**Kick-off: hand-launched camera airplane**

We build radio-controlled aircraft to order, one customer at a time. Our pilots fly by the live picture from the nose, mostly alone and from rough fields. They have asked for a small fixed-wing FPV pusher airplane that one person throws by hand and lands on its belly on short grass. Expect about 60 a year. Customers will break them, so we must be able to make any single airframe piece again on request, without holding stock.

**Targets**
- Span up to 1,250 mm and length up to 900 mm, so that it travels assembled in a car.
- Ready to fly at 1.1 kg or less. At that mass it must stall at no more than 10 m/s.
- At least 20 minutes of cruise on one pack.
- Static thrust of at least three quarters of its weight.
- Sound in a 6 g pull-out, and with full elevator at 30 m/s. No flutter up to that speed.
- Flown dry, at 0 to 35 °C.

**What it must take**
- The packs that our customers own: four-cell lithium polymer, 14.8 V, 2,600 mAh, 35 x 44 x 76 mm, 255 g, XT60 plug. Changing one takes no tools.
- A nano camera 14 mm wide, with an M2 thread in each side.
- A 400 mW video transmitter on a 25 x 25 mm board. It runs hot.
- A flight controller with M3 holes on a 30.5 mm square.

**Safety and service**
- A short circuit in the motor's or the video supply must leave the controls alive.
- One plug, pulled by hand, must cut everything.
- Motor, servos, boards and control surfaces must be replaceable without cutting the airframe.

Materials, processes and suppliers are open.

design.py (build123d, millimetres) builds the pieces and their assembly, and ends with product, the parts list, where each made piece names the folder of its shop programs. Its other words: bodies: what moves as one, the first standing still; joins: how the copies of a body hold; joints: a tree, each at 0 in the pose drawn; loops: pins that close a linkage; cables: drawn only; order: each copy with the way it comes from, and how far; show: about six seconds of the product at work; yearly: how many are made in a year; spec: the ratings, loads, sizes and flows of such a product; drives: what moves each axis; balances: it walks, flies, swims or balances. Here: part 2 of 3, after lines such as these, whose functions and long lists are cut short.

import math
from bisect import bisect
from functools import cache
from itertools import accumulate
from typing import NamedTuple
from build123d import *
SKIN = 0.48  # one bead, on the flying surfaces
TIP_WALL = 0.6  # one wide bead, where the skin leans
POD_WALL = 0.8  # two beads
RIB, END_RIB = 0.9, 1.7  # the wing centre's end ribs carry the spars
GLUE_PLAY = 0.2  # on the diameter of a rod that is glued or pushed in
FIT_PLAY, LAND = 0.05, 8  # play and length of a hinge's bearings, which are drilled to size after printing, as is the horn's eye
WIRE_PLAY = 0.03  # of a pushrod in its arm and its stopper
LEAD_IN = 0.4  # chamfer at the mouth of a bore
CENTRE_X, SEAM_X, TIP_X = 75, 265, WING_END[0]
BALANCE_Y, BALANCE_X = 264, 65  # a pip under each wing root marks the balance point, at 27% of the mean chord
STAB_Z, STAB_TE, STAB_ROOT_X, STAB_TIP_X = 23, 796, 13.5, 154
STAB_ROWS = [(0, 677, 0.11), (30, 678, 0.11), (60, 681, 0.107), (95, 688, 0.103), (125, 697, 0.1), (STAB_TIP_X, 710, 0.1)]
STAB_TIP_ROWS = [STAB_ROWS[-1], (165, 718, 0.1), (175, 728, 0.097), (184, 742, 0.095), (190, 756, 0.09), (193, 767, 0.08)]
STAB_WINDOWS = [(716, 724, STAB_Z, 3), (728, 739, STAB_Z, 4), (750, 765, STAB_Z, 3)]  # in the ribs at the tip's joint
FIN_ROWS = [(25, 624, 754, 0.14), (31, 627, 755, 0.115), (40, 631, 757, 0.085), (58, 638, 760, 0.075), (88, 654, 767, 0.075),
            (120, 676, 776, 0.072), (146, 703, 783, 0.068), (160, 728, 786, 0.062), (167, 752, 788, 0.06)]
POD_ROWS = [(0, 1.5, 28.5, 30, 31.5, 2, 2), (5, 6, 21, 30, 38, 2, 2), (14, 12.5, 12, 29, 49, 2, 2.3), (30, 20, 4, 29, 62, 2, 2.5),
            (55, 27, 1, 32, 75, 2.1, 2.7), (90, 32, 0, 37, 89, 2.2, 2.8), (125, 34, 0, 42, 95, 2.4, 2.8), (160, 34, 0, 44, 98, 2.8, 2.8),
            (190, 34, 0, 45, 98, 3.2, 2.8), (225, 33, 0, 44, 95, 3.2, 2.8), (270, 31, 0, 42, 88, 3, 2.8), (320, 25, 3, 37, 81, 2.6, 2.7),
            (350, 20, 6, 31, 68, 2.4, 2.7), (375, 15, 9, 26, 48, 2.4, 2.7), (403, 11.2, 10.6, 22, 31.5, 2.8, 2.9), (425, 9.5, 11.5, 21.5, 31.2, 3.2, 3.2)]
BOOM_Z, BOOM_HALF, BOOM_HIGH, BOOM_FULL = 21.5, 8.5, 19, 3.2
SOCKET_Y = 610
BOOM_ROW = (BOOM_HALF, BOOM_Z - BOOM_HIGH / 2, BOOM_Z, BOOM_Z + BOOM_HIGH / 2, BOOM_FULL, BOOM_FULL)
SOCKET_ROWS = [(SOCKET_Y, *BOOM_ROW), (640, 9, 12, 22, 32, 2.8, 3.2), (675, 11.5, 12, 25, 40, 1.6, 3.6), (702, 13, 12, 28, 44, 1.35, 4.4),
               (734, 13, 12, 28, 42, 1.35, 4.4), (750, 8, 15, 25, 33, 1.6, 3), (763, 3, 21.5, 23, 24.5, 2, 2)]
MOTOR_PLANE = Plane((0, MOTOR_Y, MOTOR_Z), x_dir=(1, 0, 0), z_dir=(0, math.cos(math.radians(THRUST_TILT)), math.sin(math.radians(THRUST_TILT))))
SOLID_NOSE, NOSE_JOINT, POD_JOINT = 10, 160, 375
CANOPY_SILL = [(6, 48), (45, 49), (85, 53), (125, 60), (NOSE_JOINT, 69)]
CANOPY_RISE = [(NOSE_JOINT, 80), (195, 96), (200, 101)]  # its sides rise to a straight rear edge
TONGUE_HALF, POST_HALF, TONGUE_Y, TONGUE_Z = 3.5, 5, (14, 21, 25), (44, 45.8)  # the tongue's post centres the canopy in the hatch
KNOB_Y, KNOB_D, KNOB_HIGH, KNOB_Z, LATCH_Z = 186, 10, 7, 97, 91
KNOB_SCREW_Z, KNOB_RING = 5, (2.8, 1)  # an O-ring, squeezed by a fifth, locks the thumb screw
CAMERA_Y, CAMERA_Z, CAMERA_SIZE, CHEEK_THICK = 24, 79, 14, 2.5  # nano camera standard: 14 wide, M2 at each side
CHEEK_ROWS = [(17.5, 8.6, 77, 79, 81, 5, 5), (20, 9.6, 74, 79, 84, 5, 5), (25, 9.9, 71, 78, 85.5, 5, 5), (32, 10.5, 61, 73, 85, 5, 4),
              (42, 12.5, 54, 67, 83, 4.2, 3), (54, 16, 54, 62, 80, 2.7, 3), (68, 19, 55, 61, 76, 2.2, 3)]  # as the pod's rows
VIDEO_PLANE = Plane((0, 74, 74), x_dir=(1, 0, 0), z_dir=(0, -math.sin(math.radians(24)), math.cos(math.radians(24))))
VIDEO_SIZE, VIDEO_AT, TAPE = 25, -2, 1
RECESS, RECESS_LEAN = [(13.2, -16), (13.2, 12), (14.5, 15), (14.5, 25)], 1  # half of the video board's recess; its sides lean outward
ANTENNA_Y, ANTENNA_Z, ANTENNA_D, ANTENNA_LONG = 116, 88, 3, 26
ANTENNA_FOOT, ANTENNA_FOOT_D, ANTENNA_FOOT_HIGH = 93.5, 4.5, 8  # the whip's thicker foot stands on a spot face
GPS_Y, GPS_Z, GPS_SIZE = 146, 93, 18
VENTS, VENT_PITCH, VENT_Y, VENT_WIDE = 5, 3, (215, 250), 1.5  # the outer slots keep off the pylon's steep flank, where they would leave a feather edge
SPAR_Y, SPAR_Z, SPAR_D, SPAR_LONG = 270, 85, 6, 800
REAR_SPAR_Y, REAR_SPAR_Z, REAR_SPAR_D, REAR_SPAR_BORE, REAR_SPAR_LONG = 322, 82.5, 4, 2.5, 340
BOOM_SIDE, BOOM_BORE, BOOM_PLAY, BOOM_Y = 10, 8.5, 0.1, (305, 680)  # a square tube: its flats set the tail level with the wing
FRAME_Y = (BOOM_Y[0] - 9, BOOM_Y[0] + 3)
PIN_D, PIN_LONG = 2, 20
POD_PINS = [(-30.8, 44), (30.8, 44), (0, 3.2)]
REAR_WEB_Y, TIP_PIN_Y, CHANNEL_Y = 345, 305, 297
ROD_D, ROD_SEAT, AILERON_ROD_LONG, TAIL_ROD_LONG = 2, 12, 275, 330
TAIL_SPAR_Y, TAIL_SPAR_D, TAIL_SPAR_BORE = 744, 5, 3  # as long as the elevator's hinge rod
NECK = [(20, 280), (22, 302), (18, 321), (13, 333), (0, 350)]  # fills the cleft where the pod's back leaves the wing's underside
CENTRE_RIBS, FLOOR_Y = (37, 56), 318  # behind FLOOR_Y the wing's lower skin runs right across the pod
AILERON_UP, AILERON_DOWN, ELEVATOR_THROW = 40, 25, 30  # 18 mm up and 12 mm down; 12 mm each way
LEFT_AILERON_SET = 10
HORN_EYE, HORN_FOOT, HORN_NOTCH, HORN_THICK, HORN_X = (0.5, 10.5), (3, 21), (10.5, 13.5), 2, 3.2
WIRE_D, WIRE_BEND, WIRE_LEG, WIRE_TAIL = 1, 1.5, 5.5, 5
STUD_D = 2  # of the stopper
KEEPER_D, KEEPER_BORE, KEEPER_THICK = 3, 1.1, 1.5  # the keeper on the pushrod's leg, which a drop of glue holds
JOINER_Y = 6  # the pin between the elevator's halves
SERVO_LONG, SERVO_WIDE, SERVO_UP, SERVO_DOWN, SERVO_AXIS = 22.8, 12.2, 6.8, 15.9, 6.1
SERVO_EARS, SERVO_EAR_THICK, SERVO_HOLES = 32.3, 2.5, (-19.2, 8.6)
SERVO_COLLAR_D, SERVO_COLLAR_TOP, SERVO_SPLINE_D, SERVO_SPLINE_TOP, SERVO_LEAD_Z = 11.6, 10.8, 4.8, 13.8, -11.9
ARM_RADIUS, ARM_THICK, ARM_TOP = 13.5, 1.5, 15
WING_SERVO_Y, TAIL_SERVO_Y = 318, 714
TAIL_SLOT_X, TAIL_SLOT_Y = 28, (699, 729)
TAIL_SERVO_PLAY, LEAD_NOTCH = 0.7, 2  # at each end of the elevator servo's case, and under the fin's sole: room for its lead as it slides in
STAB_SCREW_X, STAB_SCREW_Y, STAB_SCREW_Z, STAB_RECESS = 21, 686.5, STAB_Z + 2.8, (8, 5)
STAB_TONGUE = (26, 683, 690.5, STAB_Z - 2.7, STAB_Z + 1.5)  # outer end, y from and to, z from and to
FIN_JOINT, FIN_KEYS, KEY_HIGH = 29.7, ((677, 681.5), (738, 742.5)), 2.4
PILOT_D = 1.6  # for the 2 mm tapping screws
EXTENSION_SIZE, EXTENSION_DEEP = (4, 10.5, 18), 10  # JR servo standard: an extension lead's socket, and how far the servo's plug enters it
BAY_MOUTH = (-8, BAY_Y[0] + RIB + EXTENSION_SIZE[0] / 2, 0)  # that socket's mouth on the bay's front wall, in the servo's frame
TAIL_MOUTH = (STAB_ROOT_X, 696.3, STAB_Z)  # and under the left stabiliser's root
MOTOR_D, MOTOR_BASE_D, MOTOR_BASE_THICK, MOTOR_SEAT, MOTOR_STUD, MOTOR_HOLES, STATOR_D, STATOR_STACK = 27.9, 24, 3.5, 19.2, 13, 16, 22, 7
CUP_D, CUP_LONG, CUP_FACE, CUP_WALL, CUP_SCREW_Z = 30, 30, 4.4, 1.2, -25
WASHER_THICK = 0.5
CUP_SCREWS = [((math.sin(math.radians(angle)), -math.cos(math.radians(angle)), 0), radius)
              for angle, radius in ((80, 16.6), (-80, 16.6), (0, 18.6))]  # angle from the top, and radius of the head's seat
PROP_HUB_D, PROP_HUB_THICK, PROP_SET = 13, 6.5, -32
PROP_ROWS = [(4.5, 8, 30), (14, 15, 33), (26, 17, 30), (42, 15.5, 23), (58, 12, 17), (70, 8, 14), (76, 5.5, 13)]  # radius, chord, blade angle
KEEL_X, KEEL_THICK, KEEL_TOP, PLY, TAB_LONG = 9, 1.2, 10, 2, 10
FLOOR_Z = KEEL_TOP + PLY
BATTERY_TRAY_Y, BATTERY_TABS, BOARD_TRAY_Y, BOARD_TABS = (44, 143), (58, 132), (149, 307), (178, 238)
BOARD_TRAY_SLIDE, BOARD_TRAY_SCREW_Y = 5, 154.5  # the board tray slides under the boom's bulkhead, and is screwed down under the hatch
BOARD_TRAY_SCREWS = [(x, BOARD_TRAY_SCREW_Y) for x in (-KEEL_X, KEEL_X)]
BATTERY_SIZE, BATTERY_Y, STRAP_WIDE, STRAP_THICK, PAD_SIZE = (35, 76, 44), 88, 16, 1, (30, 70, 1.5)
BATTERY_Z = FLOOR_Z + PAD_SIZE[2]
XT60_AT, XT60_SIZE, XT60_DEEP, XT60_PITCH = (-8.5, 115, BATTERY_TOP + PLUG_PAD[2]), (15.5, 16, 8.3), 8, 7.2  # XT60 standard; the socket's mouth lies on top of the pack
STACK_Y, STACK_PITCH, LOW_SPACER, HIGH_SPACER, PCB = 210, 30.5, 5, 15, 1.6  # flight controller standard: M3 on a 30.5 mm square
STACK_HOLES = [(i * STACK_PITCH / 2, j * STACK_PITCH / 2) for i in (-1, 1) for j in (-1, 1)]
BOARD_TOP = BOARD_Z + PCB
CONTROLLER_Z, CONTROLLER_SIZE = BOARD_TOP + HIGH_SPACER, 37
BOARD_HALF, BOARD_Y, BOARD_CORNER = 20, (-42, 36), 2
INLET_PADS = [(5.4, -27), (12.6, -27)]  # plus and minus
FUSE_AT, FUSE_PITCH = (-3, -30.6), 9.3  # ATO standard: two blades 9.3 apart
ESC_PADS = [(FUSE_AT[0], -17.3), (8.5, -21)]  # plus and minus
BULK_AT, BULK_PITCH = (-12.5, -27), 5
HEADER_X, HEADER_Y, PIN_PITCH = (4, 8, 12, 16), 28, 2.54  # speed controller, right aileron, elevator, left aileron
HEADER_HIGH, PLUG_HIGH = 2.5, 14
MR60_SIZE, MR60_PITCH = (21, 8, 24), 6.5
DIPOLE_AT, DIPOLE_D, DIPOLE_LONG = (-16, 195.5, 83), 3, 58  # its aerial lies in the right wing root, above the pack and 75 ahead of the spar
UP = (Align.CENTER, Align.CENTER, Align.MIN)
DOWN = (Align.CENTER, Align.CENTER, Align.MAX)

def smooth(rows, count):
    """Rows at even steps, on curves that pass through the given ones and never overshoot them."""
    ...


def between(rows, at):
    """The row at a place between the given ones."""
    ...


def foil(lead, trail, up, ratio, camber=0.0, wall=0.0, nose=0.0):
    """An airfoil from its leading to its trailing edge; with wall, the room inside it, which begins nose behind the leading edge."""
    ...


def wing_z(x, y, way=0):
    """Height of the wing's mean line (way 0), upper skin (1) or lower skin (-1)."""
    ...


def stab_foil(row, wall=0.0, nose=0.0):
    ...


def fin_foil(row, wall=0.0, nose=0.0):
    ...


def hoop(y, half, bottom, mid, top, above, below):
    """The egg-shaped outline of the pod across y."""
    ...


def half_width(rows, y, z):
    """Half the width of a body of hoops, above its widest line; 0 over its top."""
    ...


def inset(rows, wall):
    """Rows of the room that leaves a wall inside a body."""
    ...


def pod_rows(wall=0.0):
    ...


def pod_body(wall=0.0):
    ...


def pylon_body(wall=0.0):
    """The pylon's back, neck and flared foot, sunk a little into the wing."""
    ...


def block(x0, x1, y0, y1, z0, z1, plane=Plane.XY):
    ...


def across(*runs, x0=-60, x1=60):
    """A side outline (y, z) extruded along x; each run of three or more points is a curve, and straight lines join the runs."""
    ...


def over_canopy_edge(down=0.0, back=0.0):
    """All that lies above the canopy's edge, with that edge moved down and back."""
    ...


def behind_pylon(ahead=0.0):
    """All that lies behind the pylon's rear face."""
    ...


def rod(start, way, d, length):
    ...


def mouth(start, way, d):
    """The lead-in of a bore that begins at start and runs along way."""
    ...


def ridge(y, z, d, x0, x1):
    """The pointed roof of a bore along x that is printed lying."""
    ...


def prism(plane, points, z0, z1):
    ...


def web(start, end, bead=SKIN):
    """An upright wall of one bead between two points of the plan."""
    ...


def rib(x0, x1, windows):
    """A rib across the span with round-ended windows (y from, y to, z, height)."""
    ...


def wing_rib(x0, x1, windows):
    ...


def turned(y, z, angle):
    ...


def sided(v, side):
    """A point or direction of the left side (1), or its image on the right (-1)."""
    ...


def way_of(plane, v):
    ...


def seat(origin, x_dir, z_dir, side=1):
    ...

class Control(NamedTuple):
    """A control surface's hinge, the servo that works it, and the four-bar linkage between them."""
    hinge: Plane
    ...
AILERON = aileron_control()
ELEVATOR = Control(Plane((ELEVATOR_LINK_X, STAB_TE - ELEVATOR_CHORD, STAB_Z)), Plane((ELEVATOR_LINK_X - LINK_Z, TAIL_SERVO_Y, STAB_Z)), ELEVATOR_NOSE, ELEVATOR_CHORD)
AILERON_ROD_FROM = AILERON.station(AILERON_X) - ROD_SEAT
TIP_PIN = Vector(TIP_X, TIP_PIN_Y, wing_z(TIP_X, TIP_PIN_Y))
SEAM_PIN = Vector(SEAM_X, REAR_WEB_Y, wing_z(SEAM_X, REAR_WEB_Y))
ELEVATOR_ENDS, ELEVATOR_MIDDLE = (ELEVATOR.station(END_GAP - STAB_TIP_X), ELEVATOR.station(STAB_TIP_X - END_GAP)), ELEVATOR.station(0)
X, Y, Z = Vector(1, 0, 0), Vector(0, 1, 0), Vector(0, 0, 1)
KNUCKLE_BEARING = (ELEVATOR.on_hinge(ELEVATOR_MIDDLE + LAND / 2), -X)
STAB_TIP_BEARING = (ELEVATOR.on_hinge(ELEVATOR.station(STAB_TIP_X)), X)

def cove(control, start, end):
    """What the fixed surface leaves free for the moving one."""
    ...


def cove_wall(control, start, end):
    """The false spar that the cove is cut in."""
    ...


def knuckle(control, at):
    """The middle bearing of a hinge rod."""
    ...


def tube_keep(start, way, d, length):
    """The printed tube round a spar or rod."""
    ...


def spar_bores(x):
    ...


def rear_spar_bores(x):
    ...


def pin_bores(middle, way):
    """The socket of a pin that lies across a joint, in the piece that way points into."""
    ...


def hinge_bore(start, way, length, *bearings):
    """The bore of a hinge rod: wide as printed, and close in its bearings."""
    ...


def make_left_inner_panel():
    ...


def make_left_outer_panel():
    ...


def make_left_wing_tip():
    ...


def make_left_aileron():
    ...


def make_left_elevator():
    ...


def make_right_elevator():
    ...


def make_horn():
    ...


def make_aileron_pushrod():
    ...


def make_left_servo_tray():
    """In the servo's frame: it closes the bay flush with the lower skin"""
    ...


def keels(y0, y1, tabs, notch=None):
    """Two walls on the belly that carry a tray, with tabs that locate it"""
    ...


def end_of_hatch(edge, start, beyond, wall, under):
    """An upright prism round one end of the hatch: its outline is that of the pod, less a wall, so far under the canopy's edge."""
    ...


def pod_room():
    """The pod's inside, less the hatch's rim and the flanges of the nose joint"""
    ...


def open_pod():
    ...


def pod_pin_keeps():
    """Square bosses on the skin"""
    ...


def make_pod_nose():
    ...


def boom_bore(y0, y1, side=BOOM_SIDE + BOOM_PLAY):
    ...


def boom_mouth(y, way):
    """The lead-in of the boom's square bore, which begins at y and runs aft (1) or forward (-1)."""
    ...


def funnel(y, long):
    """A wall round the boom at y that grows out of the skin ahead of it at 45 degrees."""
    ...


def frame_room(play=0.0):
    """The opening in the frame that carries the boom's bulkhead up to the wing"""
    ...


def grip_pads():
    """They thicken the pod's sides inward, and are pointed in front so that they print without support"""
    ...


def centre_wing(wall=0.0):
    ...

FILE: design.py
def make_wing_centre():
    """The middle of the pod with the wing's roots and the pylon."""
    motor, span = MOTOR_PLANE, (1, 0, 0)
    channel = (CHANNEL_Y - 9, CHANNEL_Y + 13, 9)
    wing_keeps = [wing_rib(s * x - RIB / 2, s * x + RIB / 2, [(200, 256, 12), channel]) for s in (-1, 1) for x in CENTRE_RIBS]
    wing_keeps += [block(s * CENTRE_X - END_RIB, s * CENTRE_X + END_RIB, 150, 400, 60, 110) for s in (-1, 1)]
    wing_keeps += [rod((s * x - 2, SPAR_Y, SPAR_Z), span, SPAR_D + 2.6, 4) for s in (-1, 1) for x in (CENTRE_RIBS[0] + 1, CENTRE_X - 2)]
    wing_keeps += [prism(Plane.XY, [(s * (x + way * out), REAR_SPAR_Y + y) for out, y in ((0, -12), (5, -5), (5, 5), (0, 5))], 60, 110)
                   for s in (-1, 1) for x, way in ((CENTRE_RIBS[0], 1), (CENTRE_X - 1, -1))]  # the rear spar's blocks, from skin to skin
    pocket = [(KNOB_Y - 7, LATCH_Z), (KNOB_Y + 4.2, LATCH_Z), CANOPY_RISE[1], (KNOB_Y - 7, CANOPY_RISE[1][1])]  # for the canopy's boss
    latch = block(-6, 6, KNOB_Y - 5, KNOB_Y + 24, LATCH_Z - 7, 105)
    sleeve = rod(motor.from_local_coords((0, -3, -CUP_LONG - 17)), motor.z_dir, 41, CUP_LONG + 21).cut(
        Solid.make_cone(26.5, 12.5, 20, Plane(motor.from_local_coords((0, 0, -CUP_LONG - 20)), z_dir=motor.z_dir)))
    floor = centre_wing() & prism(Plane.XY, [(-45, FLOOR_Y - 45), (0, FLOOR_Y), (45, FLOOR_Y - 45), (45, 400), (-45, 400)], 60, 100)
    saddle = funnel(POD_JOINT - 3, 22).cut(prism(Plane.XZ, [(0, BOOM_Z - 1.5), (90, BOOM_Z + 88.5), (-90, BOOM_Z + 88.5)], -400, -300))
    pod_keeps = [floor, *pod_pin_keeps(), *keels(NOSE_JOINT - 2, POD_JOINT - 5, BOARD_TABS), latch, saddle, *grip_pads(),
                 block(-50, 50, *FRAME_Y, -5, 110).cut(frame_room())]
    with BuildPart() as centre:
        add(open_pod())
        add([block(-50, 50, -5, NOSE_JOINT, -5, 110), block(-50, 50, POD_JOINT, 500, -5, 110)], mode=Mode.SUBTRACT)
        add(centre_wing().cut(over_canopy_edge() & block(-22, 22, 150, 210, 60, 110)))
        add(pylon_body().cut(behind_pylon()))
        add(prism(Plane.XY, [*NECK, *((-x, y) for x, y in NECK[-2::-1])], 62, 78))
        add([Solid.make_cone(2.2, 0.8, 1.4, Plane((s * BALANCE_X, BALANCE_Y, wing_z(BALANCE_X, BALANCE_Y, -1) + 0.4), z_dir=-Z)) for s in (-1, 1)])
        add(pod_room().cut(*pod_keeps), mode=Mode.SUBTRACT)
        add(centre_wing(POD_WALL).cut(*wing_keeps, latch), mode=Mode.SUBTRACT)
        add(pylon_body(POD_WALL).cut(behind_pylon(1.5), across([(345, 76), (361, 90)], [(400, 90), (400, 60)], [(345, 60)]), sleeve, block(-50, 50, 190, KNOB_Y + 24, 60, 110)), mode=Mode.SUBTRACT)
        add([rod(motor.from_local_coords((0, 0, -CUP_LONG - 0.4)), motor.z_dir, CUP_D + 0.4, CUP_LONG + 5), mouth(motor.origin, -motor.z_dir, CUP_D + 0.4),
             rod(motor.from_local_coords((0, 0, -CUP_LONG - 6)), motor.z_dir, CUP_D - 2 * CUP_WALL, 7)], mode=Mode.SUBTRACT)
        for way, radius in CUP_SCREWS:
            spot, out = motor.from_local_coords(Vector(way) * radius + Vector(0, 0, CUP_SCREW_Z)), way_of(motor, way)
            add([rod(spot, out, 5.2, 8), rod(spot - out * 5, out, 2.8, 6)], mode=Mode.SUBTRACT)
        with Locations((0, sum(VENT_Y) / 2, 94)):
            with GridLocations(VENT_PITCH, 0, VENTS, 1):
                Box(VENT_WIDE, VENT_Y[1] - VENT_Y[0], 30, align=UP, mode=Mode.SUBTRACT)
        add([rod((1 - CENTRE_RIBS[0], *DIPOLE_AT[1:]), -X, DIPOLE_D + GLUE_PLAY, 45), mouth((-CENTRE_X, *DIPOLE_AT[1:]), X, DIPOLE_D + GLUE_PLAY)], mode=Mode.SUBTRACT)
        add(block(-4, 4, 322, 342, -5, 9), mode=Mode.SUBTRACT)  # the cooling air's way out
        add([prism(Plane.YZ, pocket, -6.5, 6.5), rod((0, KNOB_Y, LATCH_Z - 4), (0, 0, 1), 4, 5), rod((0, KNOB_Y, LATCH_Z - 9), (0, 0, 1), 3.3, 6)], mode=Mode.SUBTRACT)
        add([*spar_bores(-CENTRE_X), *rear_spar_bores(-CENTRE_X), mouth((CENTRE_X, SPAR_Y, SPAR_Z), (-1, 0, 0), SPAR_D + GLUE_PLAY),
             mouth((CENTRE_X, REAR_SPAR_Y, REAR_SPAR_Z), (-1, 0, 0), REAR_SPAR_D + GLUE_PLAY), boom_bore(POD_JOINT - 10, POD_JOINT + 1),
             boom_mouth(POD_JOINT, -1), *(s for x, z in POD_PINS for s in pin_bores((x, NOSE_JOINT, z), (0, 1, 0)))], mode=Mode.SUBTRACT)
        for s in (-1, 1):  # a window in each end rib, and the aileron lead's way through it
            with BuildSketch(Plane.YZ.offset(s * CENTRE_X)):
                for y, long, high in ((228, 56, 11), (CHANNEL_Y, 22, 9)):
                    with Locations((y, wing_z(CENTRE_X, y))):
                        SlotOverall(long, high)
            extrude(amount=END_RIB + 1, both=True, mode=Mode.SUBTRACT)
    return centre.part


def make_pod_tail():
    end = POD_ROWS[-1][0]
    with BuildPart() as cone:
        add(pod_body())
        add(block(-50, 50, -5, POD_JOINT, -5, 110), mode=Mode.SUBTRACT)
        add(pod_body(POD_WALL).cut(block(-50, 50, -5, POD_JOINT + 1.5, -5, 110), funnel(end - 4, 8)), mode=Mode.SUBTRACT)
        add([boom_bore(POD_JOINT - 1, end + 1), boom_mouth(POD_JOINT, 1)], mode=Mode.SUBTRACT)
    return cone.part


def make_boom_bulkhead():
    """Holds the boom's front end, and the board tray's rear end down"""
    y = BOOM_Y[0]
    with BuildPart() as bulkhead:
        add(block(-50, 50, y - 2, y, FLOOR_Z + 0.3, 38))
        add(frame_room(0.08), mode=Mode.INTERSECT)
        add(boom_bore(y - 1, y + 8, BOOM_SIDE + 4))
        add([boom_bore(y, y + 9), boom_mouth(y + 8, -1), boom_bore(y - 3, y + 1, BOOM_BORE),
             *(rod((x, y - 3, 27), (0, 1, 0), 11, 4) for x in (-15, 15))], mode=Mode.SUBTRACT)
    return bulkhead.part


def make_boom_sleeve():
    y0, y1 = POD_ROWS[-1][0], SOCKET_Y
    inside = inset([(y, *BOOM_ROW) for y in (y0 + 1.5, y1 + 1)], SKIN)
    ribs = [block(-SKIN / 2, SKIN / 2, y0, y1 + 2, 0, 40), block(-20, 20, y0, y1 + 2, BOOM_Z - SKIN / 2, BOOM_Z + SKIN / 2)]  # centre it on the tube
    with BuildPart() as sleeve:
        extrude(Face(hoop(y0, *BOOM_ROW)), amount=y1 - y0, dir=(0, 1, 0))
        add(Solid.extrude(Face(hoop(*inside[0])), (0, y1 - y0, 0)).cut(*ribs), mode=Mode.SUBTRACT)
        add([boom_bore(y0 - 1, y1 + 1), boom_mouth(y0, 1)], mode=Mode.SUBTRACT)
    return sleeve.part


@cache
def stab_rows():
    """Stations of a stabiliser half, from its root to its tip."""
    fine = smooth(STAB_ROWS, 60)
    return [between(fine, STAB_ROOT_X + (STAB_TIP_X - STAB_ROOT_X) * k / 6) for k in range(7)]


def tail_spar_bores(x):
    return [rod((-TAIL_ROD_LONG / 2 - 0.2, TAIL_SPAR_Y, STAB_Z), X, TAIL_SPAR_D + GLUE_PLAY, TAIL_ROD_LONG + 0.4), mouth((x, TAIL_SPAR_Y, STAB_Z), X, TAIL_SPAR_D + GLUE_PLAY)]


@cache
def socket_body(wall=0.0):
    rows = smooth(SOCKET_ROWS, 16)
    return Solid.make_loft([hoop(*r) for r in (inset(rows, wall) if wall else rows)])


@cache
def tail_body():
    """The boom's socket, the middle of the stabiliser and the fin, before they are parted and hollowed."""
    with BuildPart() as tail:
        add(socket_body())
        add(Solid.extrude(Face(stab_foil((-STAB_ROOT_X, *stab_rows()[0][1:]))), (2 * STAB_ROOT_X, 0, 0)))
        add(Solid.make_loft([fin_foil(r) for r in smooth(FIN_ROWS, 22)]))
    return tail.part


def fin_mouth(grow=0.0):
    """The upright opening in the fin's sole."""
    rows, z = inset(smooth(SOCKET_ROWS, 16), POD_WALL), FIN_JOINT + KEY_HIGH - 0.3
    y0, y1 = FIN_KEYS[0][0] - 0.1, FIN_KEYS[1][1] + 0.1
    side = [(half_width(rows, y, z) + grow, y) for y in (y0 + (y1 - y0) * k / 8 for k in range(9))]
    return prism(Plane.XY, side + [(-x, y) for x, y in side[::-1]], FIN_JOINT - 2, FIN_JOINT + KEY_HIGH + 0.1)


def make_tail_socket():
    """Takes the boom, the elevator's servo and the stabiliser's halves. It is parted from the fin, which two keys locate"""
    servo, floor = ELEVATOR.servo, SOCKET_ROWS[0][2] + 0.3
    half, ears = SERVO_WIDE / 2 + 0.2, (-SERVO_HOLES[1] - 2.6, -SERVO_HOLES[0] + 2.4 + TAIL_SERVO_PLAY)
    reach, y0, y1, z0, z1 = STAB_TONGUE
    keeps = [block(-20, 20, SOCKET_Y - 1, SOCKET_Y + 4, 0, 40), block(-20, 20, 645, 645 + RIB, 0, 40), block(-20, 20, *FIN_KEYS[0], 0, 40),
             block(-6, 10, ears[0] - 0.8, ears[1] + 0.8, -12, 12, servo), block(-20, 20, TAIL_SERVO_Y + ears[1], 770, 0, 40),
             *(block(s * 13 - 2.5, s * 13 + 2.5, y0 - 3, y1 + 1, 0, 40) for s in (-1, 1)), block(-20, 20, 600, 770, 0, floor + 0.9)]
    keeps += [prism(Plane.XZ, [(s * 4.5, 40), (s * 4.5, FIN_JOINT - 0.8), (s * 14.5, FIN_JOINT - 10.8), (s * 14.5, 40)], -FIN_KEYS[0][0], -SOCKET_Y) for s in (-1, 1)]  # glue lands
    x, y, z = TAIL_MOUTH
    high, wide = (size / 2 + GLUE_PLAY / 2 for size in EXTENSION_SIZE[:2])
    keeps += [block(x - 8.5, 20, y1 - 1, TAIL_SERVO_Y + ears[0], 0, z + 1)]  # the seat of the extension lead's socket
    sill = [(10.5, 14), (STAB_ROOT_X, 15.8), (STAB_ROOT_X, 19), (10.5, 19)]  # under the servo's pocket
    with BuildPart() as socket:
        add(tail_body())
        add([block(-20, 20, 600, 800, FIN_JOINT, 200), block(-20, 20, 600, 760, 0, floor)], mode=Mode.SUBTRACT)
        add(prism(Plane.XZ.offset(-TAIL_SERVO_Y), sill, -ears[1] - 1, -ears[0] + 1))
        add(socket_body(POD_WALL).cut(*keeps), mode=Mode.SUBTRACT)
        add([fin_mouth(-0.1) & block(-20, 20, *key, FIN_JOINT - 1, FIN_JOINT + KEY_HIGH - 0.3) for key in FIN_KEYS])
        add(cove(ELEVATOR, -40, 40), mode=Mode.SUBTRACT)
        add([knuckle(ELEVATOR, ELEVATOR.station(0)), block(12, reach, y0, y1, z0, z1), block(-reach, -12, y0, y1, z0, z1)])
        add([block(-SERVO_DOWN - 0.3, 1, -SERVO_AXIS - TAIL_SERVO_PLAY, SERVO_LONG - SERVO_AXIS + TAIL_SERVO_PLAY, -half, 12, servo), block(0, 12, *ears, -half, 12, servo),
             block(servo.origin.X, 20, TAIL_SLOT_Y[0], TAIL_SERVO_Y, FIN_JOINT - LEAD_NOTCH, 40),
             *(rod(servo.from_local_coords((0.5, -y, 0)), (-1, 0, 0), PILOT_D, 7) for y in SERVO_HOLES)], mode=Mode.SUBTRACT)
        add([boom_bore(SOCKET_Y - 1, BOOM_Y[1]), boom_mouth(SOCKET_Y, 1), boom_bore(BOOM_Y[1] - 1, BOOM_Y[1] + 3, BOOM_BORE), block(0, 20, y - wide, y + wide, z - high, z + high),
             *tail_spar_bores(-STAB_ROOT_X), hinge_bore(ELEVATOR.on_hinge(-40), X, 80, KNUCKLE_BEARING),
             *(rod((s * STAB_SCREW_X, STAB_SCREW_Y, z0 - 1), (0, 0, 1), PILOT_D, 6) for s in (-1, 1))], mode=Mode.SUBTRACT)
        add(ridge(TAIL_SPAR_Y, STAB_Z, TAIL_SPAR_D + GLUE_PLAY, -20, 20), mode=Mode.SUBTRACT)
    return socket.part


def make_fin():
    """The fin with the fairing at its foot, which closes the tail socket from above."""
    spine = prism(Plane.YZ, [(700, 50), (700 + SKIN, 50), (748 + SKIN, 166), (748, 166)], -20, 20)
    ends = [block(-20, 20, 600, FIN_KEYS[0][0] - 0.1, 0, 60), block(-20, 20, FIN_KEYS[1][1] + 0.1, 800, 0, 60), block(-20, 20, 600, 800, 0, FIN_JOINT + KEY_HIGH)]
    with BuildPart() as fin:
        add(tail_body())
        add([block(-20, 20, 600, 800, 0, FIN_JOINT), fin_mouth()], mode=Mode.SUBTRACT)
        add(socket_body(POD_WALL).cut(*ends), mode=Mode.SUBTRACT)
        add(Solid.make_loft([fin_foil(r, SKIN, 2.5) for r in smooth(FIN_ROWS, 22)[:-1]]).cut(spine), mode=Mode.SUBTRACT)
    return fin.part


def stabiliser(slot):
    """The left half, which slides on the spar; with slot, the opening for the servo's arm."""
    rows, (reach, y0, y1, z0, z1), x = stab_rows(), STAB_TONGUE, STAB_TIP_X
    root = [(0, STAB_Z - 8), (STAB_ROOT_X + 9, STAB_Z - 8), (STAB_ROOT_X + 1, STAB_Z), (STAB_ROOT_X + 9, STAB_Z + 8), (0, STAB_Z + 8)]  # the root rib grows out of both skins
    keeps = [rib(x - RIB, x + 2, STAB_WINDOWS), web((0, TAIL_SPAR_Y), (x + 2, TAIL_SPAR_Y)), web((TAIL_SLOT_X + 2, 706), (x + 2, 726)),
             tube_keep((0, TAIL_SPAR_Y, STAB_Z), X, TAIL_SPAR_D, x + 2), prism(Plane.XZ, root, -800, -TAIL_SPAR_Y),
             prism(Plane.XY, [(0, 670), (reach + 26, 670), (reach + 1.2, y1 + 1.2), (0, y1 + 1.2)], 0, 40), cove_wall(ELEVATOR, -40, 160)]
    inside = [(rows[0][0] - 1, *rows[0][1:]), *rows[1:-1], (rows[-1][0] + 1, rows[-1][1] + 0.5, rows[-1][2])]
    with BuildPart() as half:
        add(Solid.make_loft([stab_foil(r) for r in rows]))
        add(Solid.make_loft([stab_foil(r, SKIN, 1) for r in inside]).cut(*keeps), mode=Mode.SUBTRACT)
        add([*cove(ELEVATOR, -40, 160), *tail_spar_bores(STAB_ROOT_X), block(0, reach + 0.3, y0 - 0.15, y1 + 0.15, z0 - 0.4, z1),
             rod((STAB_SCREW_X, STAB_SCREW_Y, STAB_SCREW_Z - 6.6), (0, 0, 1), 2.3, 7)], mode=Mode.SUBTRACT)
        with BuildSketch(Plane.XY.offset(STAB_SCREW_Z)):
            with Locations((STAB_SCREW_X + 1, STAB_SCREW_Y)):
                SlotOverall(*STAB_RECESS)
        extrude(amount=5, mode=Mode.SUBTRACT)
        if slot:
            add(block(0, TAIL_SLOT_X, *TAIL_SLOT_Y, STAB_Z, 40), mode=Mode.SUBTRACT)
    return half.part


def make_left_stabiliser():
    return stabiliser(True)


@cache
def make_left_stabiliser_tip():
    rows, x, end = smooth(STAB_TIP_ROWS, 9), STAB_TIP_X, TAIL_ROD_LONG / 2
    rods = ((TAIL_SPAR_Y, TAIL_SPAR_D), (ELEVATOR.hinge.origin.Y, ROD_D))
    keeps = [rib(x - 2, x + RIB, STAB_WINDOWS), *(block(x - 2, end + 1.2, y - d / 2 - 1, y + d / 2 + 1, 0, 40) for y, d in rods)]
    room = Solid.make_loft([stab_foil(r, TIP_WALL, 2.5) for r in [(x - 0.5, *rows[0][1:]), *rows[1:7]]])
    with BuildPart() as tip:
        add(Solid.make_loft([stab_foil(r) for r in rows]))
        add(room.cut(*keeps), mode=Mode.SUBTRACT)
        add([*tail_spar_bores(x), hinge_bore(STAB_TIP_BEARING[0] + X * 0.2, X, end - x, STAB_TIP_BEARING), mouth(*STAB_TIP_BEARING, ROD_D + FIT_PLAY)], mode=Mode.SUBTRACT)
    return tip.part


def other_hand(left):
    with BuildPart() as right:
        add(left.mirror(Plane.YZ))
    return right.part


def make_right_inner_panel():
    return other_hand(make_left_inner_panel())


def make_right_outer_panel():
    return other_hand(make_left_outer_panel())


def make_right_wing_tip():
    return other_hand(make_left_wing_tip())


def make_right_aileron():
    return other_hand(make_left_aileron())


def make_right_servo_tray():
    return other_hand(make_left_servo_tray())


def make_right_stabiliser():
    return other_hand(stabiliser(False))


def make_right_stabiliser_tip():
    return other_hand(make_left_stabiliser_tip())


def recess(grow=0.0):
    """The video board's bed, with sides that lean outward."""
    def outline(z):
        half = [(x + 1.2 * grow + RECESS_LEAN * z, y + grow * (1 if y > 20 else -1)) for x, y in RECESS]
        return Wire.make_polygon([VIDEO_PLANE.from_local_coords((x, y, z)) for x, y in half + [(-x, y) for x, y in half[::-1]]])

    return Solid.make_loft([outline(-grow), outline(20)], ruled=True)


def cheeks():
    """The two arms that hold the camera: one body that swells into the canopy's back, less the camera's room."""
    return Solid.make_loft([hoop(*r) for r in smooth(CHEEK_ROWS, 16)]).cut(block(-CAMERA_SIZE / 2, CAMERA_SIZE / 2, 0, 80, 40, 100)).solids()


def canopy_rim(side):
    """The bead that stiffens the canopy's edge"""
    sections = []
    for y, z in smooth([(20, 48.1), *CANOPY_SILL[1:-1], (NOSE_JOINT - 2, 68.5)], 10):
        x = half_width(pod_rows(), y, z)
        sections.append(Wire.make_polygon([(side * (x + dx), y, z + dz) for dx, dz in ((2, -2), (-3.4, -2), (-3.4, 1), (2, 6.4))]))
    return Solid.make_loft(sections)


def make_canopy():
    pad = [(-GPS_SIZE / 2, GPS_Z), (GPS_SIZE / 2, GPS_Z), (GPS_SIZE / 2 + 8, GPS_Z + 8), (-GPS_SIZE / 2 - 8, GPS_Z + 8)]
    keeps = [recess(RIB), block(-30, 30, 10, TONGUE_Y[2], 40, 70), rod((0, KNOB_Y, KNOB_Z - 1.5), (0, 0, 1), KNOB_D + 4, 5), canopy_rim(1), canopy_rim(-1),
             rod((0, ANTENNA_Y, ANTENNA_Z), (0, 0, 1), ANTENNA_FOOT_D + 2, 20), prism(Plane.XZ.offset(-GPS_Y), pad, -GPS_SIZE / 2, GPS_SIZE / 2)]
    blunt = [block(-50, 50, 0, 26, 44, 52).cut(end_of_hatch(CANOPY_SILL, 28, 8, 0, -0.8)),
             block(-50, 50, NOSE_JOINT + 4, 220, 76, 110).cut(end_of_hatch(CANOPY_RISE, NOSE_JOINT, 220, 0, -0.7))]  # no knife edges at its ends
    with BuildPart() as canopy:
        add(pod_body())
        add(cheeks())
        add(over_canopy_edge(0, -0.3), mode=Mode.INTERSECT)
        add(blunt, mode=Mode.SUBTRACT)
        add(pod_body(POD_WALL).cut(*keeps), mode=Mode.SUBTRACT)
        add([block(-POST_HALF, POST_HALF, TONGUE_Y[1], TONGUE_Y[2], TONGUE_Z[0], 51), block(-TONGUE_HALF, TONGUE_HALF, TONGUE_Y[0], TONGUE_Y[2], *TONGUE_Z),
             rod((0, KNOB_Y, LATCH_Z), (0, 0, 1), 7.6, KNOB_Z - LATCH_Z - 0.5)])
        add([recess(), block(-12, 12, 15, 24, -3, 3, VIDEO_PLANE), block(-0.6, 0.6, 94, ANTENNA_Y, 84, 100), rod((0, ANTENNA_Y, 80), (0, 0, 1), ANTENNA_D + GLUE_PLAY, 30),
             rod((0, ANTENNA_Y, ANTENNA_FOOT), Z, ANTENNA_FOOT_D + GLUE_PLAY, 5), rod((0, KNOB_Y, 80), (0, 0, 1), 3.4, 30), rod((0, KNOB_Y, KNOB_Z), (0, 0, 1), KNOB_D + 0.6, 5),
             rod((-20, CAMERA_Y, CAMERA_Z), (1, 0, 0), 2.3, 40), *(rod((s * (CAMERA_SIZE / 2 + CHEEK_THICK), CAMERA_Y, CAMERA_Z), (s, 0, 0), 4.4, 3) for s in (-1, 1))], mode=Mode.SUBTRACT)
    return canopy.part


def make_canopy_knob():
    with BuildPart() as knob:
        with BuildSketch():
            Circle(KNOB_D / 2)
            with PolarLocations(KNOB_D / 2 + 0.5, 10):
                Circle(1, mode=Mode.SUBTRACT)
        extrude(amount=KNOB_HIGH)
        with BuildSketch(Plane.XY.offset(KNOB_SCREW_Z)):
            RegularPolygon(2.85, 6, major_radius=False)  # takes the bolt's head
        extrude(amount=KNOB_HIGH, mode=Mode.SUBTRACT)
        Hole(1.6)
        Cone(2.9, 1.5, 1.4, align=UP, mode=Mode.SUBTRACT)  # the O-ring's seat
    return knob.part


def make_motor_cup():
    """In the motor's frame: its face lies on z = 0 and its skirt slides into the pylon"""
    r = CUP_D / 2
    with BuildPart() as cup:
        Cylinder(r, CUP_LONG, align=(Align.CENTER, Align.CENTER, Align.MAX))
        chamfer(cup.edges().group_by(Axis.Z)[0], LEAD_IN)
        add(rod((0, 0, -CUP_FACE), (0, 0, -1), CUP_D - 2 * CUP_WALL, CUP_LONG), mode=Mode.SUBTRACT)
        for way, _ in CUP_SCREWS:
            with BuildSketch(Plane((0, 0, 0), way, Vector(way).cross(Vector(0, 0, 1)))):
                Polygon((r - 5, -CUP_LONG), (r - 0.8, -CUP_LONG), (r - 0.8, CUP_SCREW_Z + 9), (r - 5, CUP_SCREW_Z + 4), align=None)
            extrude(amount=3.5, both=True)
            spot = Vector(way) * (r + 1) + Vector(0, 0, CUP_SCREW_Z)
            add([rod(spot, -Vector(way), 3.5, 5.2), rod(spot, -Vector(way), 2.8, 7)], mode=Mode.SUBTRACT)
        with BuildSketch():
            Circle(3)
            with PolarLocations(MOTOR_HOLES / 2, 4, 45):
                Circle(1.7)
            with PolarLocations(10.2, 4):
                Circle(3.25)
        extrude(amount=-CUP_FACE, mode=Mode.SUBTRACT)
    return cup.part


def tray(half_outline, tabs, slots=(), holes=(), slide=0.0):
    """A plywood floor on the keels, whose tabs let it slide so far forward"""
    with BuildPart() as floor:
        with BuildSketch() as plan:
            Polygon(*half_outline, *((-x, y) for x, y in half_outline[::-1]), align=None)
            fillet(plan.vertices(), 2)
            for at, size in [*(((x, y + slide / 2), (KEEL_THICK + 0.8, TAB_LONG + 0.6 + slide)) for x in (-KEEL_X, KEEL_X) for y in tabs), *slots]:
                with Locations(at):
                    Rectangle(*size, mode=Mode.SUBTRACT)
            for at, d in holes:
                with Locations(at):
                    Circle(d / 2, mode=Mode.SUBTRACT)
        extrude(amount=PLY)
    return floor.part


def make_battery_tray():
    y0, y1 = BATTERY_TRAY_Y
    slots = [((s * (BATTERY_SIZE[0] + STRAP_THICK) / 2, BATTERY_Y), (2, STRAP_WIDE + 2)) for s in (-1, 1)]
    return tray([(15, y0), (22, y0 + 26), (22, y1)], BATTERY_TABS, slots)


def make_board_tray():
    """With its two screws out, it comes out through the hatch with all its boards."""
    y0, y1 = BOARD_TRAY_Y
    holes = [((0, STACK_Y), 24), *(((x, STACK_Y + y), 3.3) for x, y in STACK_HOLES), *((at, 3) for at in BOARD_TRAY_SCREWS)]
    return tray([(15, y0), (20.5, y0 + 17), (20.5, y1 - 35), (18, y1 - 13), (12, y1)], BOARD_TABS, holes=holes, slide=BOARD_TRAY_SLIDE)

def make_power_board():
    """Battery inlet, three fuses, bulk capacitor, 5 V regulator and servo headers"""
    with BuildPart() as board:
        with BuildSketch():
            with Locations((0, sum(BOARD_Y) / 2)):
                RectangleRounded(2 * BOARD_HALF, BOARD_Y[1] - BOARD_Y[0], BOARD_CORNER)
            for spots, d in ((STACK_HOLES, 3.2), (INLET_PADS + ESC_PADS, 2.5),
                             ([(BULK_AT[0] + k * BULK_PITCH / 2, BULK_AT[1]) for k in (-1, 1)], 1), ([(x, HEADER_Y + k * PIN_PITCH) for x in HEADER_X for k in (-1, 0, 1)], 1)):
                with Locations(*spots):
                    Circle(d / 2, mode=Mode.SUBTRACT)
            with Locations(*[(FUSE_AT[0], FUSE_AT[1] + k * FUSE_PITCH / 2) for k in (-1, 1)]):
                SlotOverall(6, 2, rotation=90, mode=Mode.SUBTRACT)
        extrude(amount=PCB)
    return board.part


# Bought parts
def make_carbon(d, length, bore=0.0):
    with BuildPart() as stick:
        Cylinder(d / 2, length)
        chamfer(stick.edges().filter_by(GeomType.CIRCLE), 0.2)
        if bore:
            Cylinder(bore / 2, length, mode=Mode.SUBTRACT)
    return stick.part


def make_boom_tube():
    with BuildPart() as tube:
        Box(BOOM_SIDE, BOOM_Y[1] - BOOM_Y[0], BOOM_SIDE)
        chamfer(tube.edges(), 0.3)
        Box(BOOM_BORE, BOOM_Y[1] - BOOM_Y[0], BOOM_BORE, mode=Mode.SUBTRACT)
    return tube.part


def make_screw(d, length, head_d, head_high, drive, point=0.0):
    """A round-headed screw: drive is a hexagon's width, or 0 for a cross recess; point is the length of a tapping screw's tip."""
    with BuildPart() as screw:
        Cylinder(head_d / 2, head_high, align=UP)
        fillet(screw.edges().group_by(Axis.Z)[-1], 0.2 if head_high >= d else 0.55 * head_high)
        Cylinder(d / 2, length - point, align=DOWN)
        if point:
            with Locations((0, 0, -length)):
                Cone(0.2, d / 2, point, align=UP)
        with BuildSketch(Plane.XY.offset(head_high)):
            if drive:
                RegularPolygon(drive / 2, 6, major_radius=False)
            else:
                Rectangle(0.55 * head_d, 0.22 * d)
                Rectangle(0.22 * d, 0.55 * head_d)
        extrude(amount=-0.6 * head_high, mode=Mode.SUBTRACT)
    return screw.part


def make_bolt(d, length, flats, head_high):
    with BuildPart() as bolt:
        with BuildSketch():
            RegularPolygon(flats / 2, 6, major_radius=False)
        extrude(amount=head_high)
        Cylinder(d / 2, length, align=DOWN)
    return bolt.part


def make_o_ring(bore, cord):
    with BuildPart() as ring:
        Torus((bore + cord) / 2, cord / 2)
    return ring.part


def make_nut(d, flats, high, collar=0.0):
    with BuildPart() as nut:
        with BuildSketch():
            RegularPolygon(flats / 2, 6, major_radius=False)
        extrude(amount=high)
        if collar:
            Cylinder(flats / 2 - 0.25, high + collar, align=UP)
        Hole(d / 2)
    return nut.part


def make_sleeve(outside, bore, length, align=UP):
    with BuildPart() as sleeve:
        Cylinder(outside / 2, length, align=align)
        Hole(bore / 2)
    return sleeve.part


def make_servo_case():
    mid = SERVO_AXIS - SERVO_LONG / 2
    with BuildPart() as case:
        with Locations((mid, 0, -SERVO_DOWN)):
            Box(SERVO_LONG, SERVO_WIDE, SERVO_UP + SERVO_DOWN, align=UP)
        fillet(case.edges().filter_by(Axis.Z), 0.6)
        with BuildSketch():
            with Locations((mid, 0)):
                RectangleRounded(SERVO_EARS, SERVO_WIDE, 1)
            with Locations(*[(x, 0) for x in SERVO_HOLES]):
                Circle(1.05, mode=Mode.SUBTRACT)
        extrude(amount=SERVO_EAR_THICK)
        with BuildSketch(Plane.XY.offset(SERVO_UP)):
            Circle(SERVO_COLLAR_D / 2)
            with Locations((-6.6, 0)):
                Circle(2.8)
        extrude(amount=SERVO_COLLAR_TOP - SERVO_UP)
        with Locations((0, 0, SERVO_COLLAR_TOP)):
            Hole(SERVO_SPLINE_D / 2 + 0.05, 4)
        with Locations((SERVO_AXIS, 0, SERVO_LEAD_Z)):
            Box(3, 3.9, 1.7, mode=Mode.SUBTRACT)
    return case.part


def make_servo_output():
    with BuildPart() as output:
        with Locations((0, 0, SERVO_SPLINE_TOP)):
            Cylinder(SERVO_SPLINE_D / 2, SERVO_SPLINE_TOP - SERVO_COLLAR_TOP + 3.9, align=DOWN)
            with PolarLocations(SERVO_SPLINE_D / 2, 21):
                Box(0.5, 0.3, 2.6, align=DOWN, mode=Mode.SUBTRACT)
    return output.part


def make_servo_arm():
    with BuildPart() as arm:
        with Locations((0, 0, ARM_TOP)):
            Cylinder(3.6, ARM_TOP - SERVO_COLLAR_TOP - 0.5, align=DOWN)
        with BuildSketch(Plane.XY.offset(ARM_TOP)):
            Polygon((0, -2.8), (ARM_RADIUS, -1.9), (ARM_RADIUS, 1.9), (0, 2.8), align=None)
            with Locations((ARM_RADIUS, 0)):
                Circle(1.9)
            with Locations(*[(ARM_RADIUS - 2.5 * k, 0) for k in range(4)]):
                Circle((WIRE_D + WIRE_PLAY) / 2, mode=Mode.SUBTRACT)
        extrude(amount=-ARM_THICK)
        with Locations((0, 0, SERVO_SPLINE_TOP)):
            Cylinder(SERVO_SPLINE_D / 2, 5, align=DOWN, mode=Mode.SUBTRACT)
        with Locations((0, 0, ARM_TOP)):
            Cylinder(1.8, 1, align=UP)  # the head of its screw, drawn as part of it
    return arm.part


def make_stopper():
    """The wire passes along x; the stud points to +z and the clamp screw enters from -z."""
    shoulder = HORN_X - HORN_THICK / 2 - 0.1
    with BuildPart() as stopper:
        with Locations((0, 0, shoulder)):
            Cylinder(2.3, shoulder + 4, align=DOWN)
            Cylinder(STUD_D / 2, 4.5, align=UP)
        Cylinder(1, 4, align=DOWN, mode=Mode.SUBTRACT)
        Cylinder((WIRE_D + WIRE_PLAY) / 2, 6, rotation=(0, 90, 0), mode=Mode.SUBTRACT)
    return stopper.part


def make_motor_base():
    with BuildPart() as base:
        with BuildSketch():
            Circle(MOTOR_BASE_D / 2)
            with PolarLocations(MOTOR_BASE_D / 2, 4):
                Circle(4.1, mode=Mode.SUBTRACT)
            with PolarLocations(MOTOR_HOLES / 2, 4, 45):
                Circle(1.5, mode=Mode.SUBTRACT)
        extrude(amount=MOTOR_BASE_THICK)
        Cylinder(4.4, MOTOR_SEAT - 3, align=UP)  # the tube that holds its two ball bearings
        Hole(2.25)
    return base.part


def make_motor_stator():
    with BuildPart() as stator:
        with Locations((0, 0, (MOTOR_BASE_THICK + MOTOR_SEAT - 2.6) / 2)):
            Cylinder(STATOR_D / 2, STATOR_STACK)
            Cylinder(STATOR_D / 2 - 1, MOTOR_SEAT - 3.4 - MOTOR_BASE_THICK)
            Cylinder(4.4, MOTOR_SEAT, mode=Mode.SUBTRACT)
            with PolarLocations(9.3, 12, 15):
                Box(6.6, 0.9, MOTOR_SEAT, mode=Mode.SUBTRACT)
    return stator.part


def make_motor_bell():
    with BuildPart() as bell:
        with BuildSketch(Plane.XY.offset(MOTOR_BASE_THICK + 0.5)):
            Circle(MOTOR_D / 2)
            Circle(STATOR_D / 2 + 0.25, mode=Mode.SUBTRACT)
        extrude(amount=MOTOR_SEAT - MOTOR_BASE_THICK - 1.5)
        with BuildSketch(Plane.XY.offset(MOTOR_SEAT - 2.5)):
            Circle(MOTOR_D / 2)
            with PolarLocations(8.5, 6, 30):
                RectangleRounded(4.9, 4.8, 0.9, mode=Mode.SUBTRACT)
        extrude(amount=1.5)
        chamfer(bell.edges().group_by(Axis.Z)[-1].sort_by(SortBy.LENGTH)[-1], 0.6)
        with Locations((0, 0, MOTOR_SEAT)):
            Cylinder(5.5, 2.5, align=DOWN)
            Cylinder(2.2, MOTOR_SEAT - 0.5, align=DOWN)
            Cylinder(2.5, MOTOR_STUD, align=UP)
    return bell.part


def make_propeller():
    """It turns about +z and blows toward +z."""
    sections = []
    for radius, chord, angle in PROP_ROWS:
        middle, ahead = Vector(radius, 0, PROP_HUB_THICK / 2 + 0.3), turned(1, 0, -angle)
        sections.append(foil(middle + ahead * 0.45 * chord, middle - ahead * 0.55 * chord, turned(0, -1, -angle), 0.3 if radius < 10 else 0.08, 0.04))
    blade = Solid.make_loft(sections)
    with BuildPart() as propeller:
        Cylinder(PROP_HUB_D / 2, PROP_HUB_THICK, align=UP)
        with PolarLocations(0, 3):
            add(blade)
        Hole(2.53)
    return propeller.part


def make_battery():
    with BuildPart() as pack:
        Box(*BATTERY_SIZE, align=UP)
        fillet(pack.edges(), 2.5)
    return pack.part


def make_strap():
    """From the tray's underside round the battery."""
    wide, high = BATTERY_SIZE[0], BATTERY_SIZE[2] + BATTERY_Z - KEEL_TOP
    with BuildPart() as strap:
        with BuildSketch(Plane.XZ):
            with Locations((0, high / 2)):
                RectangleRounded(wide + 2 * STRAP_THICK, high + 2 * STRAP_THICK, STRAP_THICK + 0.5)
                RectangleRounded(wide, high, 0.5, mode=Mode.SUBTRACT)
        extrude(amount=STRAP_WIDE / 2, both=True)
    return strap.part


def make_module(size, parts=(), holes=()):
    """A bought board or pad on z = 0 with its parts (x, y, width, length, height)."""
    with BuildPart() as module:
        with BuildSketch():
            RectangleRounded(size[0], size[1], 1.5)
            for at in holes:
                with Locations(at):
                    Circle(1.6, mode=Mode.SUBTRACT)
        extrude(amount=size[2])
        for x, y, *box in parts:
            with Locations((x, y, size[2])):
                Box(*box, align=UP)
    return module.part


def make_flight_controller():
    """Its USB-C socket faces the hatch, with 60 mm free for a plug; the small sockets are at its sides and rear."""
    edge = CONTROLLER_SIZE / 2 - 2.2
    sockets = [(0, 1.4 - edge, 9, 7.2, 3.2), (-edge, -5, 4.4, 9, 3), (-edge, 5.5, 4.4, 6, 3), (edge, -5, 4.4, 8, 3), (-4, edge, 11, 4.4, 3)]
    return make_module((CONTROLLER_SIZE, CONTROLLER_SIZE, PCB), [(-2, 0, 10, 10, 1.4), (7, 7, 3, 3, 0.9), (-3, 9.5, 9, 4.4, 1), (7, -7, 2, 2.5, 0.9), *sockets], STACK_HOLES)


def make_video_board():
    return make_module((VIDEO_SIZE, VIDEO_SIZE, 1), [(-8.5, -6, 4, 4, 1), (-8.5, 1, 3, 5, 1.2), (-9, 9, 3, 3, 1.3), (3, -10.8, 12, 2.2, 1.8), (-4, 9, 2, 3, 0.8)])


def make_video_shield():
    """The transmitter's screening can and its socket."""
    with BuildPart() as shield:
        with Locations((3, -2.5, 0)):
            Box(15, 12, 1.6, align=UP)
            Box(10, 8, 2.2, align=UP)
        with Locations((4.5, 5, 0)):
            Box(10, 4, 0.4, align=UP)
        with Locations((4.5, 8.5, 0)):
            Box(13, 5, 2.8, align=UP)
    return shield.part


def make_camera():
    """It looks along -y."""
    with BuildPart() as camera:
        with Locations((0, 1.5, 0)):
            Box(CAMERA_SIZE, 10, CAMERA_SIZE)
        fillet(camera.edges().filter_by(Axis.Y), 1.5)
        add([rod((0, -3, 0), (0, -1, 0), 8, 4), rod((0, -6.5, 0), (0, -1, 0), 10, 4)])
        add([rod((0, -10, 0), (0, -1, 0), 6.5, 1), *(rod((s * CAMERA_SIZE / 2, 0, 0), (-s, 0, 0), 2, 3.5) for s in (-1, 1))], mode=Mode.SUBTRACT)
    return camera.part


def make_antenna():
    with BuildPart() as whip:
        Cylinder(ANTENNA_D / 2, ANTENNA_LONG, align=UP)
        fillet(whip.edges().group_by(Axis.Z)[-1], 1)
        with Locations((0, 0, ANTENNA_FOOT - ANTENNA_Z)):
            Cone(ANTENNA_FOOT_D / 2, ANTENNA_FOOT_D / 2 - 0.4, ANTENNA_FOOT_HIGH, align=UP)
    return whip.part


def make_dipole():
    with BuildPart() as dipole:
        Cylinder(DIPOLE_D / 2, DIPOLE_LONG, align=UP)
        chamfer(dipole.edges().filter_by(GeomType.CIRCLE), LEAD_IN)
    return dipole.part


def make_battery_socket():
    """XT60 on the power board's leads: its mouth lies at y = 0 and faces +y."""
    wide, long, high = XT60_SIZE
    with BuildPart() as socket:
        add(block(-wide / 2, wide / 2, -long, 0, 0, high))
        add(block(0.8 - wide / 2, wide / 2 - 0.8, -XT60_DEEP, 1, 0.8, high - 0.8), mode=Mode.SUBTRACT)
        add([rod((k * XT60_PITCH / 2, -XT60_DEEP, high / 2), Y, 3.5, XT60_DEEP - 1.3) for k in (-1, 1)])
    return socket.part


def make_battery_plug():
    wide, long, high = XT60_SIZE
    with BuildPart() as plug:
        add([block(0.85 - wide / 2, wide / 2 - 0.85, 0.1 - XT60_DEEP, 0, 0.85, high - 0.85), block(-wide / 2, wide / 2, 0, long - XT60_DEEP, 0, high)])
        add([rod((k * XT60_PITCH / 2, -XT60_DEEP, high / 2), Y, 3.5, XT60_DEEP - 0.5) for k in (-1, 1)], mode=Mode.SUBTRACT)
    return plug.part


def make_header():
    with BuildPart() as header:
        Box(2.5, 3 * PIN_PITCH, HEADER_HIGH, align=UP)
        with Locations(*[(0, k * PIN_PITCH, -3) for k in (-1, 0, 1)]):
            Cylinder(0.45, 11.5, align=UP)
    return header.part


def make_servo_plug():
    with BuildPart() as plug:
        Box(2.6, 3 * PIN_PITCH + 0.2, PLUG_HIGH, align=UP)
        chamfer(plug.edges().filter_by(Axis.Z).group_by(Axis.X)[-1], 0.5)
        with Locations(*[(0, k * PIN_PITCH, 0) for k in (-1, 0, 1)]):
            Cylinder(0.45, 7, align=UP, mode=Mode.SUBTRACT)
    return plug.part


def make_extension():
    """An extension lead's keyed socket, with its mouth at z = 0; the lead itself is among the cables."""
    with BuildPart() as socket:
        Box(*EXTENSION_SIZE, align=DOWN)
        with BuildSketch() as room:
            Rectangle(2.8, 3 * PIN_PITCH + 0.4)
            chamfer(room.vertices().group_by(Axis.X)[-1], 0.5)
        extrude(amount=-EXTENSION_DEEP, mode=Mode.SUBTRACT)
        with Locations(*[(0, k * PIN_PITCH, -EXTENSION_DEEP) for k in (-1, 0, 1)]):
            Cylinder(0.45, 6, align=UP)
    return socket.part


def make_harness_socket():
    """JST GH, eight ways, drawn as one with the harness's plug"""
    with BuildPart() as socket:
        Box(4.2, 13.2, 4.2, align=UP)
        Box(3, 10.8, 7, align=UP)
    return socket.part


def make_motor_connector():
    """MR60 standard: three poles, keyed. The socket is drawn as one with the motor's plug"""
    with BuildPart() as connector:
        Box(*MR60_SIZE, align=UP)
        chamfer(connector.edges().filter_by(Axis.Z).group_by(Axis.X)[0], 2.5)
    return connector.part


def make_cable_clip():
    """It sticks under z = 0, and grips leads that run along y."""
    with BuildPart() as clip:
        Box(10, 10, 1, align=DOWN)
        Box(7, 6, 3, align=DOWN)
        with Locations((0, 0, -1)):
            Box(4.6, 6, 1, align=DOWN, mode=Mode.SUBTRACT)
    return clip.part


# Where the copies stand
SIDES = (("Left", 1), ("Right", -1))


class Linkage(NamedTuple):
    """One control as it stands: its name, geometry, side, deflection and travel, and the way that its servo's lead points along y."""
    name: str
    control: Control
    side: int
    angle: float
    travel: tuple
    lead: int

    def axis(self):
        return sided(self.control.hinge.x_dir, self.side) * self.side

    def swing(self):
        return self.control.swing(self.angle)

    def surface(self, along=0.0):
        hinge = self.control.hinge
        return seat(self.control.on_hinge(along), hinge.x_dir * self.side, way_of(hinge, turned(0, 1, self.angle)), self.side)

    def horn(self):
        hinge = self.control.hinge
        return seat(self.control.on_hinge(HORN_X), way_of(hinge, turned(1, 0, self.angle)), hinge.x_dir * self.side, self.side)

    def case(self):
        servo = self.control.servo
        return seat(servo.origin, servo.y_dir * self.lead, servo.x_dir, self.side)

    def arm(self):
        servo = self.control.servo
        return seat(servo.origin, way_of(servo, turned(0, 1, self.swing())), servo.x_dir, self.side)

    def wire(self, at_horn=False):
        start, end = self.control.arm_eye(self.swing()), self.control.eye(self.angle)
        return seat(end if at_horn else start, end - start, self.control.hinge.x_dir, self.side)


LEFT = Linkage("left aileron", AILERON, 1, LEFT_AILERON_SET, (-AILERON_DOWN, AILERON_UP), 1)
RIGHT = Linkage("right aileron", AILERON, -1, 0, (-AILERON_DOWN, AILERON_UP), 1)
TAIL = Linkage("elevator", ELEVATOR, 1, 0, (-ELEVATOR_THROW, ELEVATOR_THROW), -1)
LINKAGES = (LEFT, RIGHT, TAIL)
FLIP = Rot(180, 0, 0)
MOTOR = MOTOR_PLANE.location


def along(point, way, side=1):
    """Puts a piece's z axis through point along way."""
    return Plane(sided(point, side), z_dir=sided(way, side)).location


def tray_place(side):
    servo = AILERON.servo
    return seat(servo.origin, servo.x_dir * side, servo.z_dir, side)


def bay_mouth(side):
    servo = AILERON.servo
    return seat(servo.from_local_coords(BAY_MOUTH), servo.y_dir, servo.x_dir, side)


EXTENSION_PLACES = (bay_mouth(1), bay_mouth(-1), Plane(TAIL_MOUTH, Z, X).location)


def cup_screw(way, radius):
    return MOTOR * along(Vector(way) * radius + Vector(0, 0, CUP_SCREW_Z), way)


def under_motor(k):
    return MOTOR * Rot(0, 0, 45 + 90 * k) * Pos(MOTOR_HOLES / 2, 0, -CUP_FACE - WASHER_THICK)


def on_board(x, y, up=0.0):
    return Vector(x, STACK_Y + y, BOARD_TOP + up)


if __name__ == "__main__":
    tapping_screw, servo_screw, button_screw = make_screw(2, 6, 3.8, 1.66, 0, 1.6), make_screw(2, 8, 3.8, 1.66, 0, 1.6), make_screw(2.5, 6, 4.7, 1.4, 1.5)
    pin, hinge_rod = make_carbon(PIN_D, PIN_LONG), make_carbon(ROD_D, AILERON_ROD_LONG)
    horn, aileron_pushrod, stopper, keeper = make_horn(), make_aileron_pushrod(), make_stopper(), make_sleeve(KEEPER_D, KEEPER_BORE, KEEPER_THICK)
    servo_case, servo_output, servo_arm = make_servo_case(), make_servo_output(), make_servo_arm()
    stopper_screw, stopper_nut = make_screw(2, 4, 3.8, 2, 1.5), make_nut(2, 4, 1.6, 0.6)
    motor_screw, motor_washer = make_screw(3, 8, 5.7, 1.65, 2), make_sleeve(7, 3.2, WASHER_THICK)
    small_insert, camera_screw = make_sleeve(3.5, 2.5, 4, DOWN), make_screw(2, 5, 4, 1.6, 0)
    stack_screw, stack_nut = make_screw(3, 30, 5.6, 2.4, 0), make_nut(3, 5.5, 2.4, 1.6)
    low_spacer, high_spacer = make_sleeve(6, 3.2, LOW_SPACER), make_sleeve(6, 3.2, HIGH_SPACER)
    header, servo_plug, extension = make_header(), make_servo_plug(), make_extension()
    assembly = Compound(children=[
        Location() * make_wing_centre(),  # Wing centre-1
        Location() * make_pod_nose(),  # Pod nose-1
        Location() * make_pod_tail(),  # Pod tail-1
        Location() * make_boom_bulkhead(),  # Boom bulkhead-1
        Location() * make_boom_sleeve(),  # Boom sleeve-1
        Location() * make_tail_socket(),  # Tail socket-1
        Location() * make_fin(),  # Fin-1
        Location() * make_left_stabiliser(),  # Left stabiliser-1
        Location() * make_right_stabiliser(),  # Right stabiliser-1
        Location() * make_left_stabiliser_tip(),  # Left stabiliser tip-1
        Location() * make_right_stabiliser_tip(),  # Right stabiliser tip-1
        Location() * make_left_inner_panel(),  # Left inner panel-1
        Location() * make_right_inner_panel(),  # Right inner panel-1
        Location() * make_left_outer_panel(),  # Left outer panel-1
        Location() * make_right_outer_panel(),  # Right outer panel-1
        Location() * make_left_wing_tip(),  # Left wing tip-1
        Location() * make_right_wing_tip(),  # Right wing tip-1
        along((0, SPAR_Y, SPAR_Z), X) * make_carbon(SPAR_D, SPAR_LONG),  # Main spar-1
        along((0, REAR_SPAR_Y, REAR_SPAR_Z), X) * make_carbon(REAR_SPAR_D, REAR_SPAR_LONG, REAR_SPAR_BORE),  # Rear spar-1
        Pos(0, sum(BOOM_Y) / 2, BOOM_Z) * make_boom_tube(),  # Boom tube-1
        *[along((x, NOSE_JOINT, z), Y) * pin for x, z in POD_PINS],  # Joint pin
        *[along(at, way, side) * pin for at, way in ((SEAM_PIN, X), (TIP_PIN, AILERON.hinge.x_dir)) for _, side in SIDES],  # Joint pin
        along(ELEVATOR.hinge.from_local_coords((ELEVATOR_MIDDLE, JOINER_Y, 0)), X) * pin,  # Joint pin-8
        *[along(AILERON.on_hinge(AILERON_ROD_FROM + AILERON_ROD_LONG / 2), AILERON.hinge.x_dir, side) * hinge_rod for _, side in SIDES],  # Aileron hinge rod
        along((0, TAIL_SPAR_Y, STAB_Z), X) * make_carbon(TAIL_SPAR_D, TAIL_ROD_LONG, TAIL_SPAR_BORE),  # Tail spar-1
        along(ELEVATOR.on_hinge(ELEVATOR_MIDDLE), X) * make_carbon(ROD_D, TAIL_ROD_LONG),  # Tail rod-1
        LEFT.surface() * make_left_aileron(),  # Left aileron-1
        RIGHT.surface() * make_right_aileron(),  # Right aileron-1
        TAIL.surface() * make_left_elevator(),  # Left elevator-1
        TAIL.surface() * make_right_elevator(),  # Right elevator-1
        *[k.horn() * horn for k in LINKAGES],  # Horn
        *[k.wire() * aileron_pushrod for k in (LEFT, RIGHT)],  # Aileron pushrod
